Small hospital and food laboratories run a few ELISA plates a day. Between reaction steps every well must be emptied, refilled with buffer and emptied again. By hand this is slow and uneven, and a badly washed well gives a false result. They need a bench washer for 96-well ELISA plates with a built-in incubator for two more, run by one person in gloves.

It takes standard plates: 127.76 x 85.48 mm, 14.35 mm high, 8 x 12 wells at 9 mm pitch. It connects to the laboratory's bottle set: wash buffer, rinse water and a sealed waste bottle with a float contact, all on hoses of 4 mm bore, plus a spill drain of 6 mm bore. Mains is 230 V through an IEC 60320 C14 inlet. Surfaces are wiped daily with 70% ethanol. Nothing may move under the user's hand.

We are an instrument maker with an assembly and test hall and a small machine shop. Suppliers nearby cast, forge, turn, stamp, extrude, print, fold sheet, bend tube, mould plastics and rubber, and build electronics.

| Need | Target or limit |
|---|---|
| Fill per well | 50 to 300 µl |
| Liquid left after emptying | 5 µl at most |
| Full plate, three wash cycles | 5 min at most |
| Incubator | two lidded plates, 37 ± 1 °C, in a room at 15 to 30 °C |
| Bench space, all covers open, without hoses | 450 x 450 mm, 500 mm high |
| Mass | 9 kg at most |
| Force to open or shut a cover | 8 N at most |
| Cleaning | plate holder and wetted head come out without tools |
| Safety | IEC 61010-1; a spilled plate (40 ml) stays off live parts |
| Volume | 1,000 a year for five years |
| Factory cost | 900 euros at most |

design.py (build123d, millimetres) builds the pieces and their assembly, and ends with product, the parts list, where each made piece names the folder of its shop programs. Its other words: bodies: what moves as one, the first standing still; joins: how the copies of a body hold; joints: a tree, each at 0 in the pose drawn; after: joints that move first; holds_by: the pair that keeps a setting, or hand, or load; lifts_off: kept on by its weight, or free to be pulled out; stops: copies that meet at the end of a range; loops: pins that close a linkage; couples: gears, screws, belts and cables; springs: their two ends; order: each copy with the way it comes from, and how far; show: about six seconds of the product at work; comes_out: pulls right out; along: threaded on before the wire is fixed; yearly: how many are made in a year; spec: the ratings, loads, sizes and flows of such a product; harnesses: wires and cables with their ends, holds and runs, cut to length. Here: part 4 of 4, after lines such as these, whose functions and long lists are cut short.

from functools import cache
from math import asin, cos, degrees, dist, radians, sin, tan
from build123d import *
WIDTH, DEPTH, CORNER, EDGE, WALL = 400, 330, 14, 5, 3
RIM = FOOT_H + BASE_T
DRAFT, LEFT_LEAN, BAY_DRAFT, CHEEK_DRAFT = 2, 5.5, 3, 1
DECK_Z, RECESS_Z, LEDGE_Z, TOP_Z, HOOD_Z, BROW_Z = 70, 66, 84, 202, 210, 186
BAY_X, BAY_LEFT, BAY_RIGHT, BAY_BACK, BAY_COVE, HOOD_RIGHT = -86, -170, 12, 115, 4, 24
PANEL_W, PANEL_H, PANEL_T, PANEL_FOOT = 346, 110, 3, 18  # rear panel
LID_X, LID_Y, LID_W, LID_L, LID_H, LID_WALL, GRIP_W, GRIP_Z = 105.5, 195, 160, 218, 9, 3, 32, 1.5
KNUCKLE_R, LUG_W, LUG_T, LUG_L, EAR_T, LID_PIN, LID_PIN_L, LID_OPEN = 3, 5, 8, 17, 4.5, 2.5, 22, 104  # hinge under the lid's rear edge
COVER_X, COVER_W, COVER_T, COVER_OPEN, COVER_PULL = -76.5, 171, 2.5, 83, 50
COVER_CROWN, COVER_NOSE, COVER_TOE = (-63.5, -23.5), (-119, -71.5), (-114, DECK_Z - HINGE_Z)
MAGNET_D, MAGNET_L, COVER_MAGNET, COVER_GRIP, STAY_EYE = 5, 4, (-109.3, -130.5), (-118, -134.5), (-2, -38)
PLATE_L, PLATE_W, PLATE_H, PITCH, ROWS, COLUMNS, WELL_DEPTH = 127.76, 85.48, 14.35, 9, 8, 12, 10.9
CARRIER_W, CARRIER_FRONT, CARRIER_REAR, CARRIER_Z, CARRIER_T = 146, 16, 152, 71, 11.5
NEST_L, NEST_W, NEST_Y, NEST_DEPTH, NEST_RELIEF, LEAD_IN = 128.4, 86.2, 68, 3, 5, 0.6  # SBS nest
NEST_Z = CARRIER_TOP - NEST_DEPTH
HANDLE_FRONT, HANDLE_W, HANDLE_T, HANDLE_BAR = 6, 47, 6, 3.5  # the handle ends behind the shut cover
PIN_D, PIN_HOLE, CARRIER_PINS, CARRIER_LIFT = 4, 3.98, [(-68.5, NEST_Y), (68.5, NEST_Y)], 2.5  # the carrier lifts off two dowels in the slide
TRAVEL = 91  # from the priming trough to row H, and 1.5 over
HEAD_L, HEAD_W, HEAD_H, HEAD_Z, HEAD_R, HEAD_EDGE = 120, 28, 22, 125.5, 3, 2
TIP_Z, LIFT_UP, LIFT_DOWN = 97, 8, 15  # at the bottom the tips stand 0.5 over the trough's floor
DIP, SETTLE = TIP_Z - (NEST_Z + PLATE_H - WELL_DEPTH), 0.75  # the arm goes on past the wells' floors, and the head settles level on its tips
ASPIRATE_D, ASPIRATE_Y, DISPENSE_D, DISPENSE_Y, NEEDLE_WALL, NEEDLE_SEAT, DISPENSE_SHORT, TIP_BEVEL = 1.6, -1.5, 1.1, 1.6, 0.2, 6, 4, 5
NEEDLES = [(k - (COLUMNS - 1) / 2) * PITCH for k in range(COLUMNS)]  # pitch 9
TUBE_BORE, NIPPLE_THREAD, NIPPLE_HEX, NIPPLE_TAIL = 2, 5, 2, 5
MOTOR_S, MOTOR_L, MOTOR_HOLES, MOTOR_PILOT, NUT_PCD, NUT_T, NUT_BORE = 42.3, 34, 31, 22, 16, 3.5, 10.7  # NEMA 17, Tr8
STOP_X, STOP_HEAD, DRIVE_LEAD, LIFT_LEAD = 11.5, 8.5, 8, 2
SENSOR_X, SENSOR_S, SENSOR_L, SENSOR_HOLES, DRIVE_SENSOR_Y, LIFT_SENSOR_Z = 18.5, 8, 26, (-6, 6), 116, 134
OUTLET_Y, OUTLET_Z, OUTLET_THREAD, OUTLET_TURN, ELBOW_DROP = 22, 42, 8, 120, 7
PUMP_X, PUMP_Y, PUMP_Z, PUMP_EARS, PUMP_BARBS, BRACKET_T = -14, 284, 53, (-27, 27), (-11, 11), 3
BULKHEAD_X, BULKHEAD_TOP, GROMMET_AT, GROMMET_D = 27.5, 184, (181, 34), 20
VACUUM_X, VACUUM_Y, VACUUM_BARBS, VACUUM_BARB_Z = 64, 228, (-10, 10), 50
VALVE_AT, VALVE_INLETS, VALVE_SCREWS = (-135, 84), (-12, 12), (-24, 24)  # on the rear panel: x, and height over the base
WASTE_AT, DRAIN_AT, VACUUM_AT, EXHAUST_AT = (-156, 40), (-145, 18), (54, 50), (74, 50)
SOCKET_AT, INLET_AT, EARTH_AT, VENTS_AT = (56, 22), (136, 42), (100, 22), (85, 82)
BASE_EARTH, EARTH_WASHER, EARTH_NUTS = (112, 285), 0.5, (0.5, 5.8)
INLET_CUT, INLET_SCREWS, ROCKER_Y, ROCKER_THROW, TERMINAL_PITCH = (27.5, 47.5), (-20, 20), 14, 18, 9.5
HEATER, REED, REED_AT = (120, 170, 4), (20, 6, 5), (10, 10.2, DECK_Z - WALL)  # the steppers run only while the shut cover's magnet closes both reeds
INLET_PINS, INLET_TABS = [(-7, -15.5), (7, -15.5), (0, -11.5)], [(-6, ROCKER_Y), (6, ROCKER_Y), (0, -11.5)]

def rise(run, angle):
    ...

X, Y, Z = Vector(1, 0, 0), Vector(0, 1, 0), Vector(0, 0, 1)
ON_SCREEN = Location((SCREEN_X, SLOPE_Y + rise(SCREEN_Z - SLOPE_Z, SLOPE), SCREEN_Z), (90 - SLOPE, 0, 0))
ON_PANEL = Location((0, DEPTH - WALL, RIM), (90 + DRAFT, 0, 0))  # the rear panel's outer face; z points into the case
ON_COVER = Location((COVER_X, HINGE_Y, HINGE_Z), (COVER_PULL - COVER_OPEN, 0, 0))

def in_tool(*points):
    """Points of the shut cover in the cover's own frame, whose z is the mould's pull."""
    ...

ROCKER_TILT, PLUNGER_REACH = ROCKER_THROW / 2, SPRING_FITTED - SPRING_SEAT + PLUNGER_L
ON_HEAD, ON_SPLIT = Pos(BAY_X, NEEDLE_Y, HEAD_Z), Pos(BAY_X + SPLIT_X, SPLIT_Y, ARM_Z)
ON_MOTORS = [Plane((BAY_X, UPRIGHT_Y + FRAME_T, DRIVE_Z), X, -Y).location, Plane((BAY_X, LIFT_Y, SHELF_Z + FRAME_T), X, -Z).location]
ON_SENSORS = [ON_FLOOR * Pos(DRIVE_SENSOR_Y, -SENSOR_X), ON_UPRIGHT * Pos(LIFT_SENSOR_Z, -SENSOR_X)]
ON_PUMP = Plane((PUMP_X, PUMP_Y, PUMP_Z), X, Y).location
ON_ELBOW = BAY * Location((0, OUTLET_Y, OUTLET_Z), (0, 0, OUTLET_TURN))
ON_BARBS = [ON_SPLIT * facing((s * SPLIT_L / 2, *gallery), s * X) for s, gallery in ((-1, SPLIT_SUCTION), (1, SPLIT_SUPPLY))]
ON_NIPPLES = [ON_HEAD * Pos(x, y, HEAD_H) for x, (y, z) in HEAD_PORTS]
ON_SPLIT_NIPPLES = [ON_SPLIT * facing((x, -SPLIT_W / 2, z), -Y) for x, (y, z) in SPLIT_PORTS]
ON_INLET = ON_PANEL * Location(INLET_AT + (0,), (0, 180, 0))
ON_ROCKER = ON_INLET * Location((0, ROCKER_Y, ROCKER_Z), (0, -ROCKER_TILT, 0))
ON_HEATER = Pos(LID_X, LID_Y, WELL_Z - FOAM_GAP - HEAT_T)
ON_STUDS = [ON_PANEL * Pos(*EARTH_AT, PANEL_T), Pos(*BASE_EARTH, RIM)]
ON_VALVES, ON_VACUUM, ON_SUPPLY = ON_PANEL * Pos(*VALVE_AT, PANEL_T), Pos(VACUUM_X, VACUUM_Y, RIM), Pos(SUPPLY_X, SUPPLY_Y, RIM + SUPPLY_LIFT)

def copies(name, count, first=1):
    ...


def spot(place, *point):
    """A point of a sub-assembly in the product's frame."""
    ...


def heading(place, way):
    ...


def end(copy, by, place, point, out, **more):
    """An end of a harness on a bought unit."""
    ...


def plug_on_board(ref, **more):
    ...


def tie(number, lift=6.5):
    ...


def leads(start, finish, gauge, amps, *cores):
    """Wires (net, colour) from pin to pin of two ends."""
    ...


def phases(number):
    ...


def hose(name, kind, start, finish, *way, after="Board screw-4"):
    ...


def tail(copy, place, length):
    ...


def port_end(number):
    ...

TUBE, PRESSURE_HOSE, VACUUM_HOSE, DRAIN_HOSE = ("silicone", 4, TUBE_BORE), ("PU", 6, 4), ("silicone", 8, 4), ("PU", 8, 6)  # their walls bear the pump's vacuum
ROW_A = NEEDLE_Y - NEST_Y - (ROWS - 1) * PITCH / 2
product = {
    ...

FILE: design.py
    "harnesses": [
        {"name": "Drive loom", "after": "Board screw-4",
         "ends": {**{ref: plug_on_board(ref) for ref in ("J2", "J3", "J4", "J6", "J8", "J9")},
                  "carrier": end("Carrier motor-1", "lead", ON_MOTORS[0], (MOTOR_S / 2, 0, -28), X), "head": end("Head motor-1", "lead", ON_MOTORS[1], (0, -MOTOR_S / 2, -28), -Y),
                  "pump": end("Dispense pump-1", "lead", ON_PUMP, (-MOTOR_S / 2, 0, -28), -X), "valves": end("Valve block-1", "lead", ON_VALVES, (VALVE_INLETS[1] + 9, 24, 11), X),
                  "home1": end("Home sensor-1", "lead", ON_SENSORS[0], (SENSOR_L / 2, 0, SENSOR_S / 2), X), "home2": end("Home sensor-2", "lead", ON_SENSORS[1], (-SENSOR_L / 2, 0, SENSOR_S / 2), -X)},
         "holds": {"t1": tie(1, 8.2), "t2": tie(2, 8.2), "t3": tie(3, 8), "t6": tie(6), "t7": tie(7)},
         "runs": [["J2", 115, "t1"], ["J8", 100, "t1"], ["J3", 86, "t1"], ["J9", 72, "t1"], ["J4", 58, "t1"], ["J6", 115, "t1"], ["t1", 90, [BULKHEAD_X, *GROMMET_AT], "t2", 75, "t3", 90, "t6", 60, "t7", 68, "head"],
                  ["t2", 88, "home1"], ["t3", 70, "carrier"], ["t3", 50, "pump"], {"via": ["t6", 80, "valves"], "cover": "sleeve"}, ["t6", 58, [-50, 258, 105], "home2"]],
         "wires": [*leads("J2", "carrier", "AWG26", 0.8, *phases(1)), *leads("J3", "head", "AWG26", 0.8, *phases(2)), *leads("J4", "pump", "AWG26", 0.8, *phases(3)),
                   *leads("J6", "valves", "AWG26", 0.1, ("+24V", "red"), ("LOW2", "yellow"), ("LOW3", "white")),
                   *[wire for k in (1, 2) for wire in leads(f"J{k + 7}", f"home{k}", "AWG26", 0.01, ("+24V", "brown"), (f"HOME{k}", "black"), ("GND", "blue"))]]},
        {"name": "Supply loom", "after": "Board screw-4",
         "ends": {"J1": plug_on_board("J1"), "J10": plug_on_board("J10"), "dc": end("Power supply-1", "fork M3", ON_SUPPLY, (-1.5 * TERMINAL_PITCH, 43, 17), Y, row=[1, 0, 0], pitch=TERMINAL_PITCH),
                  "level": end("Level socket-1", "solder", ON_PANEL, (*SOCKET_AT, PANEL_T + 10), Z, row=[1, 0, 0], pitch=5.4)},
         "holds": {"t4": tie(4), "t5": tie(5)},
         "runs": [["J1", 56, "t4", 70, "t5", 75, "dc"], ["J10", 80, "t4"], ["t5", 105, "level"]],
         "wires": [*leads("J1", "dc", "AWG20", 2.5, ("VIN", "red"), ("GND", "black")), *leads("J10", "level", "AWG26", 0.01, ("LEVEL", "white"), ("GND", "black"))]},
        {"name": "Vacuum pump lead", "after": "Board screw-4", "ends": {"J5": plug_on_board("J5"), "pump": end("Vacuum pump-1", "lead", ON_VACUUM, (0, -41, 34), -Y)},
         "runs": [["J5", 85, "pump"]], "wires": leads("J5", "pump", "AWG24", 0.45, ("+24V", "red"), ("LOW1", "black"))},
        {"name": "Mains", "after": "Board screw-4",
         "ends": {"inlet": end("Mains inlet-1", "spade 4.8", ON_INLET, (0, ROCKER_Y, -28), -Z, row=[1, 0, 0], pitch=12),
                  "ac": end("Power supply-1", "fork M3", ON_SUPPLY, (1.5 * TERMINAL_PITCH, 43, 17), Y, row=[1, 0, 0], pitch=TERMINAL_PITCH)},
         "runs": [{"via": ["inlet", 70, "ac"], "cover": "ties"}], "wires": leads("inlet", "ac", "0.75 mm2", 0.5, ("N", "blue"), ("L", "brown"))},
        {"name": "Earth", "after": "Board screw-4",
         "ends": {"inlet": end("Mains inlet-1", "spade 4.8", ON_INLET, (*INLET_TABS[2], -28), -Z), "case": end("Power supply-1", "fork M3", ON_SUPPLY, (0, 43, 17), Y),
                  "panel": end("Earth nut-1", "ring M4", ON_STUDS[0], (0, 0, EARTH_NUTS[0] + 3.2), Y, row=heading(ON_PANEL, Z)), "base": end("Earth nut-3", "ring M4", ON_STUDS[1], (0, 0, EARTH_NUTS[0] + 3.2), X, row=[0, 0, 1])},
         "runs": [["inlet", 90, "panel"], ["panel", 100, "base"], ["base", 70, "case"]],
         "wires": [["PE", f"{a}.1", f"{b}.1", "0.75 mm2 green-yellow"] for a, b in (("inlet", "panel"), ("panel", "base"), ("base", "case"))]},
        # The three leads from the shell are long enough to lift it off and stand it beside the base.
        {"name": "Display lead", "after": "Display screw-4", "ends": {"J11": plug_on_board("J11", after="@shell"), "display": end("Display-1", "lead", ON_SCREEN, (40, -20, -WALL - 11), -Z)},
         "runs": [{"via": ["J11", 400, [110, 110, 70], [70, 100, 110], "display"], "cover": "sleeve"}], "wires": leads("J11", "display", "AWG26", 0.4, ("+5V", "red"), ("TX", "yellow"), ("RX", "white"), ("GND", "black"))},
        {"name": "Incubator lead", "after": "Heat plate screw-4", "ends": {"J7": plug_on_board("J7", after="@shell"), "heater": end("Heater mat-1", "lead", ON_HEATER, (45, -70, -HEATER[2]), -Z)},
         "holds": {"tape": {"by": "tape", "on": "Shell-1", "at": [WIDTH / 2 - WALL - rise(140 - RIM, DRAFT) - 1.8, 110, 140], "along": [0, 0, 1]}},
         "runs": [{"via": ["J7", 400, [140, 130, 75], [150, 190, 85], [185, 140, 90], "tape", 75, "heater"], "cover": "ties"}], "wires": leads("J7", "heater", "AWG24 silicone", 0.65, ("+24V", "red"), ("LOW4", "black"), None, ("NTC", "white"), ("GND", "blue"))},
        {"name": "Cover sensor lead", "after": "Cover sensor-1", "ends": {"J12": plug_on_board("J12", after="@shell"), "reed": end("Cover sensor-1", "lead", Pos(*REED_AT), (REED[0] / 2, 0, -3), X)},
         "runs": [["J12", 350, [150, 35, 45], [110, 25, 25], [70, 30, 40], "reed"]], "wires": leads("J12", "reed", "AWG26", 0.01, ("ENABLE", "white"), ("GND", "black"))},
        hose("Buffer hose", PRESSURE_HOSE, end("Valve block-1", "fitting", ON_VALVES, (39, 0, 12), X), end("Dispense pump-1", "fitting", ON_PUMP, (PUMP_BARBS[0], -35, 14), -Y), 90, [-45, 300, 112]),
        hose("Supply hose", PRESSURE_HOSE, end("Dispense pump-1", "fitting", ON_PUMP, (PUMP_BARBS[1], -35, 14), -Y), tail("Hose barb-2", ON_BARBS[1], 10), 180),
        hose("Waste hose", PRESSURE_HOSE, tail("Hose barb-1", ON_BARBS[0], 10), port_end(1), 205),
        hose("Vacuum hose", VACUUM_HOSE, port_end(2), end("Vacuum pump-1", "fitting", ON_VACUUM, (VACUUM_BARBS[0], 47, VACUUM_BARB_Z), Y), 32.5),
        hose("Exhaust hose", VACUUM_HOSE, end("Vacuum pump-1", "fitting", ON_VACUUM, (VACUUM_BARBS[1], 47, VACUUM_BARB_Z), Y), port_end(3), 32.5),
        hose("Drain hose", DRAIN_HOSE, end("Drain elbow-1", "fitting", ON_ELBOW, (16, 0, -ELBOW_DROP), X), end("Drain port-1", "fitting", ON_PANEL, (*DRAIN_AT, 20), Z), 281, [-146, 225, 32]),  # a tray pillar keeps it off the drive
        *[hose(f"Head tube {k}", TUBE, tail(f"Manifold nipple-{k}", start, NIPPLE_TAIL), tail(f"Distributor nipple-{k}", finish, NIPPLE_TAIL), 62, after="@manifold")
          for k, (start, finish) in enumerate(zip(ON_NIPPLES, ON_SPLIT_NIPPLES), 1)],
    ],
    "spec": {
        "size": [WIDTH, 372, 315], "grams": 7450, "volts": 230, "watts": 65, "hot": {"Heater mat-1": 45},
        "mates": [["Carrier-1", "SBS nest"], ["Heat plate-1", "SBS nest"], ["Manifold-1", "pitch 9"], ["Microplate-1", "SBS plate"], ["Microplate-1", "wells 96"]],
        "wetted": ["Manifold-1", "Needle plate-1", "Needle gasket-1", "Distributor-1", "Aspirate needle-1", "Dispense needle-1", "Priming trough-1", "Drip tray-1", "Carrier-1", "Manifold nipple-1", "Sealing ball-1", "Hose barb-1"],
        "meets": ["water", "ethanol"], "range_c": [10, 40],
        "flows": [{"of": "water", "bar": 0.5, "in": spot(ON_BARBS[1], 0, 0, 10), "out": spot(ON_HEAD, NEEDLES[0], DISPENSE_Y, TIP_Z + DISPENSE_SHORT + 1 - HEAD_Z), "bore": 0.6},
                  {"of": "water", "bar": 0.5, "in": spot(ON_HEAD, NEEDLES[-1], ASPIRATE_Y, TIP_Z + 1 - HEAD_Z), "out": spot(ON_BARBS[0], 0, 0, 10), "bore": 1.1}],  # this one is 0.5 bar of vacuum
        "work": [{"drive": "carrier motor", "by": "motor", "out": "carrier", "travel": TRAVEL, "newtons": 10, "rated": 150},
                 {"drive": "head motor", "by": "motor", "out": "head", "travel": LIFT_UP + LIFT_DOWN, "newtons": 15, "rated": 150}],
        "acts": [
            {"act": "hose on barb", "mate": "silicone hose 8x4", "grip": "Port-1", "at": spot(ON_PANEL, *WASTE_AT, -10), "hold": "Shell-1", "by": ["the hose stretches over the barb"], "curve": [[0, 0], [4, 25], [10, 18]], "source": "worked"},
            {"act": "key press", "joint": "switch", "from": 0, "to": ROCKER_THROW, "grip": "Mains rocker-1", "at": spot(ON_ROCKER, 7, 0, 4.9), "hold": "Shell-1",
             "by": [*copies("Rocker spring", 2), *[[f"Rocker plunger-{k}", f"Contact blade-{k}"] for k in (1, 2)]],
             "curve": [[0, 3.2], [3, 2.2], [6, 1.2], [ROCKER_TILT, 0.2], [12, -0.7], [15, -1.5], [ROCKER_THROW, -2.1]], "source": "worked"},
            {"act": "open the cover", "joint": "cover", "from": COVER_OPEN, "to": 0, "grip": "Cover-1", "at": spot(ON_COVER, 0, *in_tool(COVER_GRIP)[0]), "hold": "Shell-1",
             "by": [["Cover-1", "Hinge block-1"], "Disc spring-1", "Disc spring-2"], "curve": [[COVER_OPEN, 4.9], [45, 5.1], [0, 4.7]], "source": "worked"},
            {"act": "plate in nest", "joint": "plate", "from": 25, "to": 0, "grip": "Microplate-1", "at": [BAY_X + PLATE_L / 2 - 1.7, NEST_Y, NEST_Z + 10], "hold": "Carrier-1",
             "by": [["Microplate-1", "Carrier-1"]], "curve": [[25, -0.45], [3, -0.45], [0, 1]], "source": "worked"},
            {"act": "close the cover", "joint": "cover", "from": 0, "to": COVER_OPEN, "grip": "Cover-1", "at": spot(ON_COVER, 0, *in_tool(COVER_CROWN)[0]), "hold": "Shell-1",
             "by": [["Cover-1", "Hinge block-1"], "Disc spring-1", "Disc spring-2"], "curve": [[0, 6], [45, 5], [COVER_OPEN, 5.7]], "source": "worked"},
            {"act": "open the incubator", "joint": "lid", "from": 0, "to": LID_OPEN, "grip": "Incubator lid-1", "at": [LID_X, LID_Y - LID_L / 2 - 5, TOP_Z + GRIP_Z + 2], "hold": "Shell-1",
             "by": ["its weight"], "curve": [[0, 0.7], [60, 0.35], [90, 0], [LID_OPEN, -0.2]], "source": "worked"},
            {"act": "lift the carrier off its pins", "joint": "nest", "from": 0, "to": CARRIER_LIFT, "grip": "Carrier-1", "at": [BAY_X, HANDLE_FRONT + HANDLE_BAR / 2, CARRIER_Z + HANDLE_T], "hold": "Shell-1",
             "by": ["its weight"], "curve": [[0, 3], [CARRIER_LIFT, 3]], "source": "worked"},
        ],
    },
    "show": [
        {"move": {"cover": COVER_OPEN}, "seconds": 0.8},
        *[move for row in (0, 1, ROWS - 1) for move in ({"move": {"carrier motor": 360 * (ROW_A + row * PITCH) / DRIVE_LEAD}, "seconds": 0.5},
                                                        {"move": {"head motor": -360 * (DIP + SETTLE) / LIFT_LEAD, "float": SETTLE}, "seconds": 0.4}, {"move": {"head motor": 0, "float": 0}, "seconds": 0.4})],
        {"move": {"carrier motor": 0}, "seconds": 0.7}, {"move": {"cover": 0, "lid": 60}, "seconds": 0.8}, {"move": {"lid": 0}, "seconds": 0.5},
    ],
}
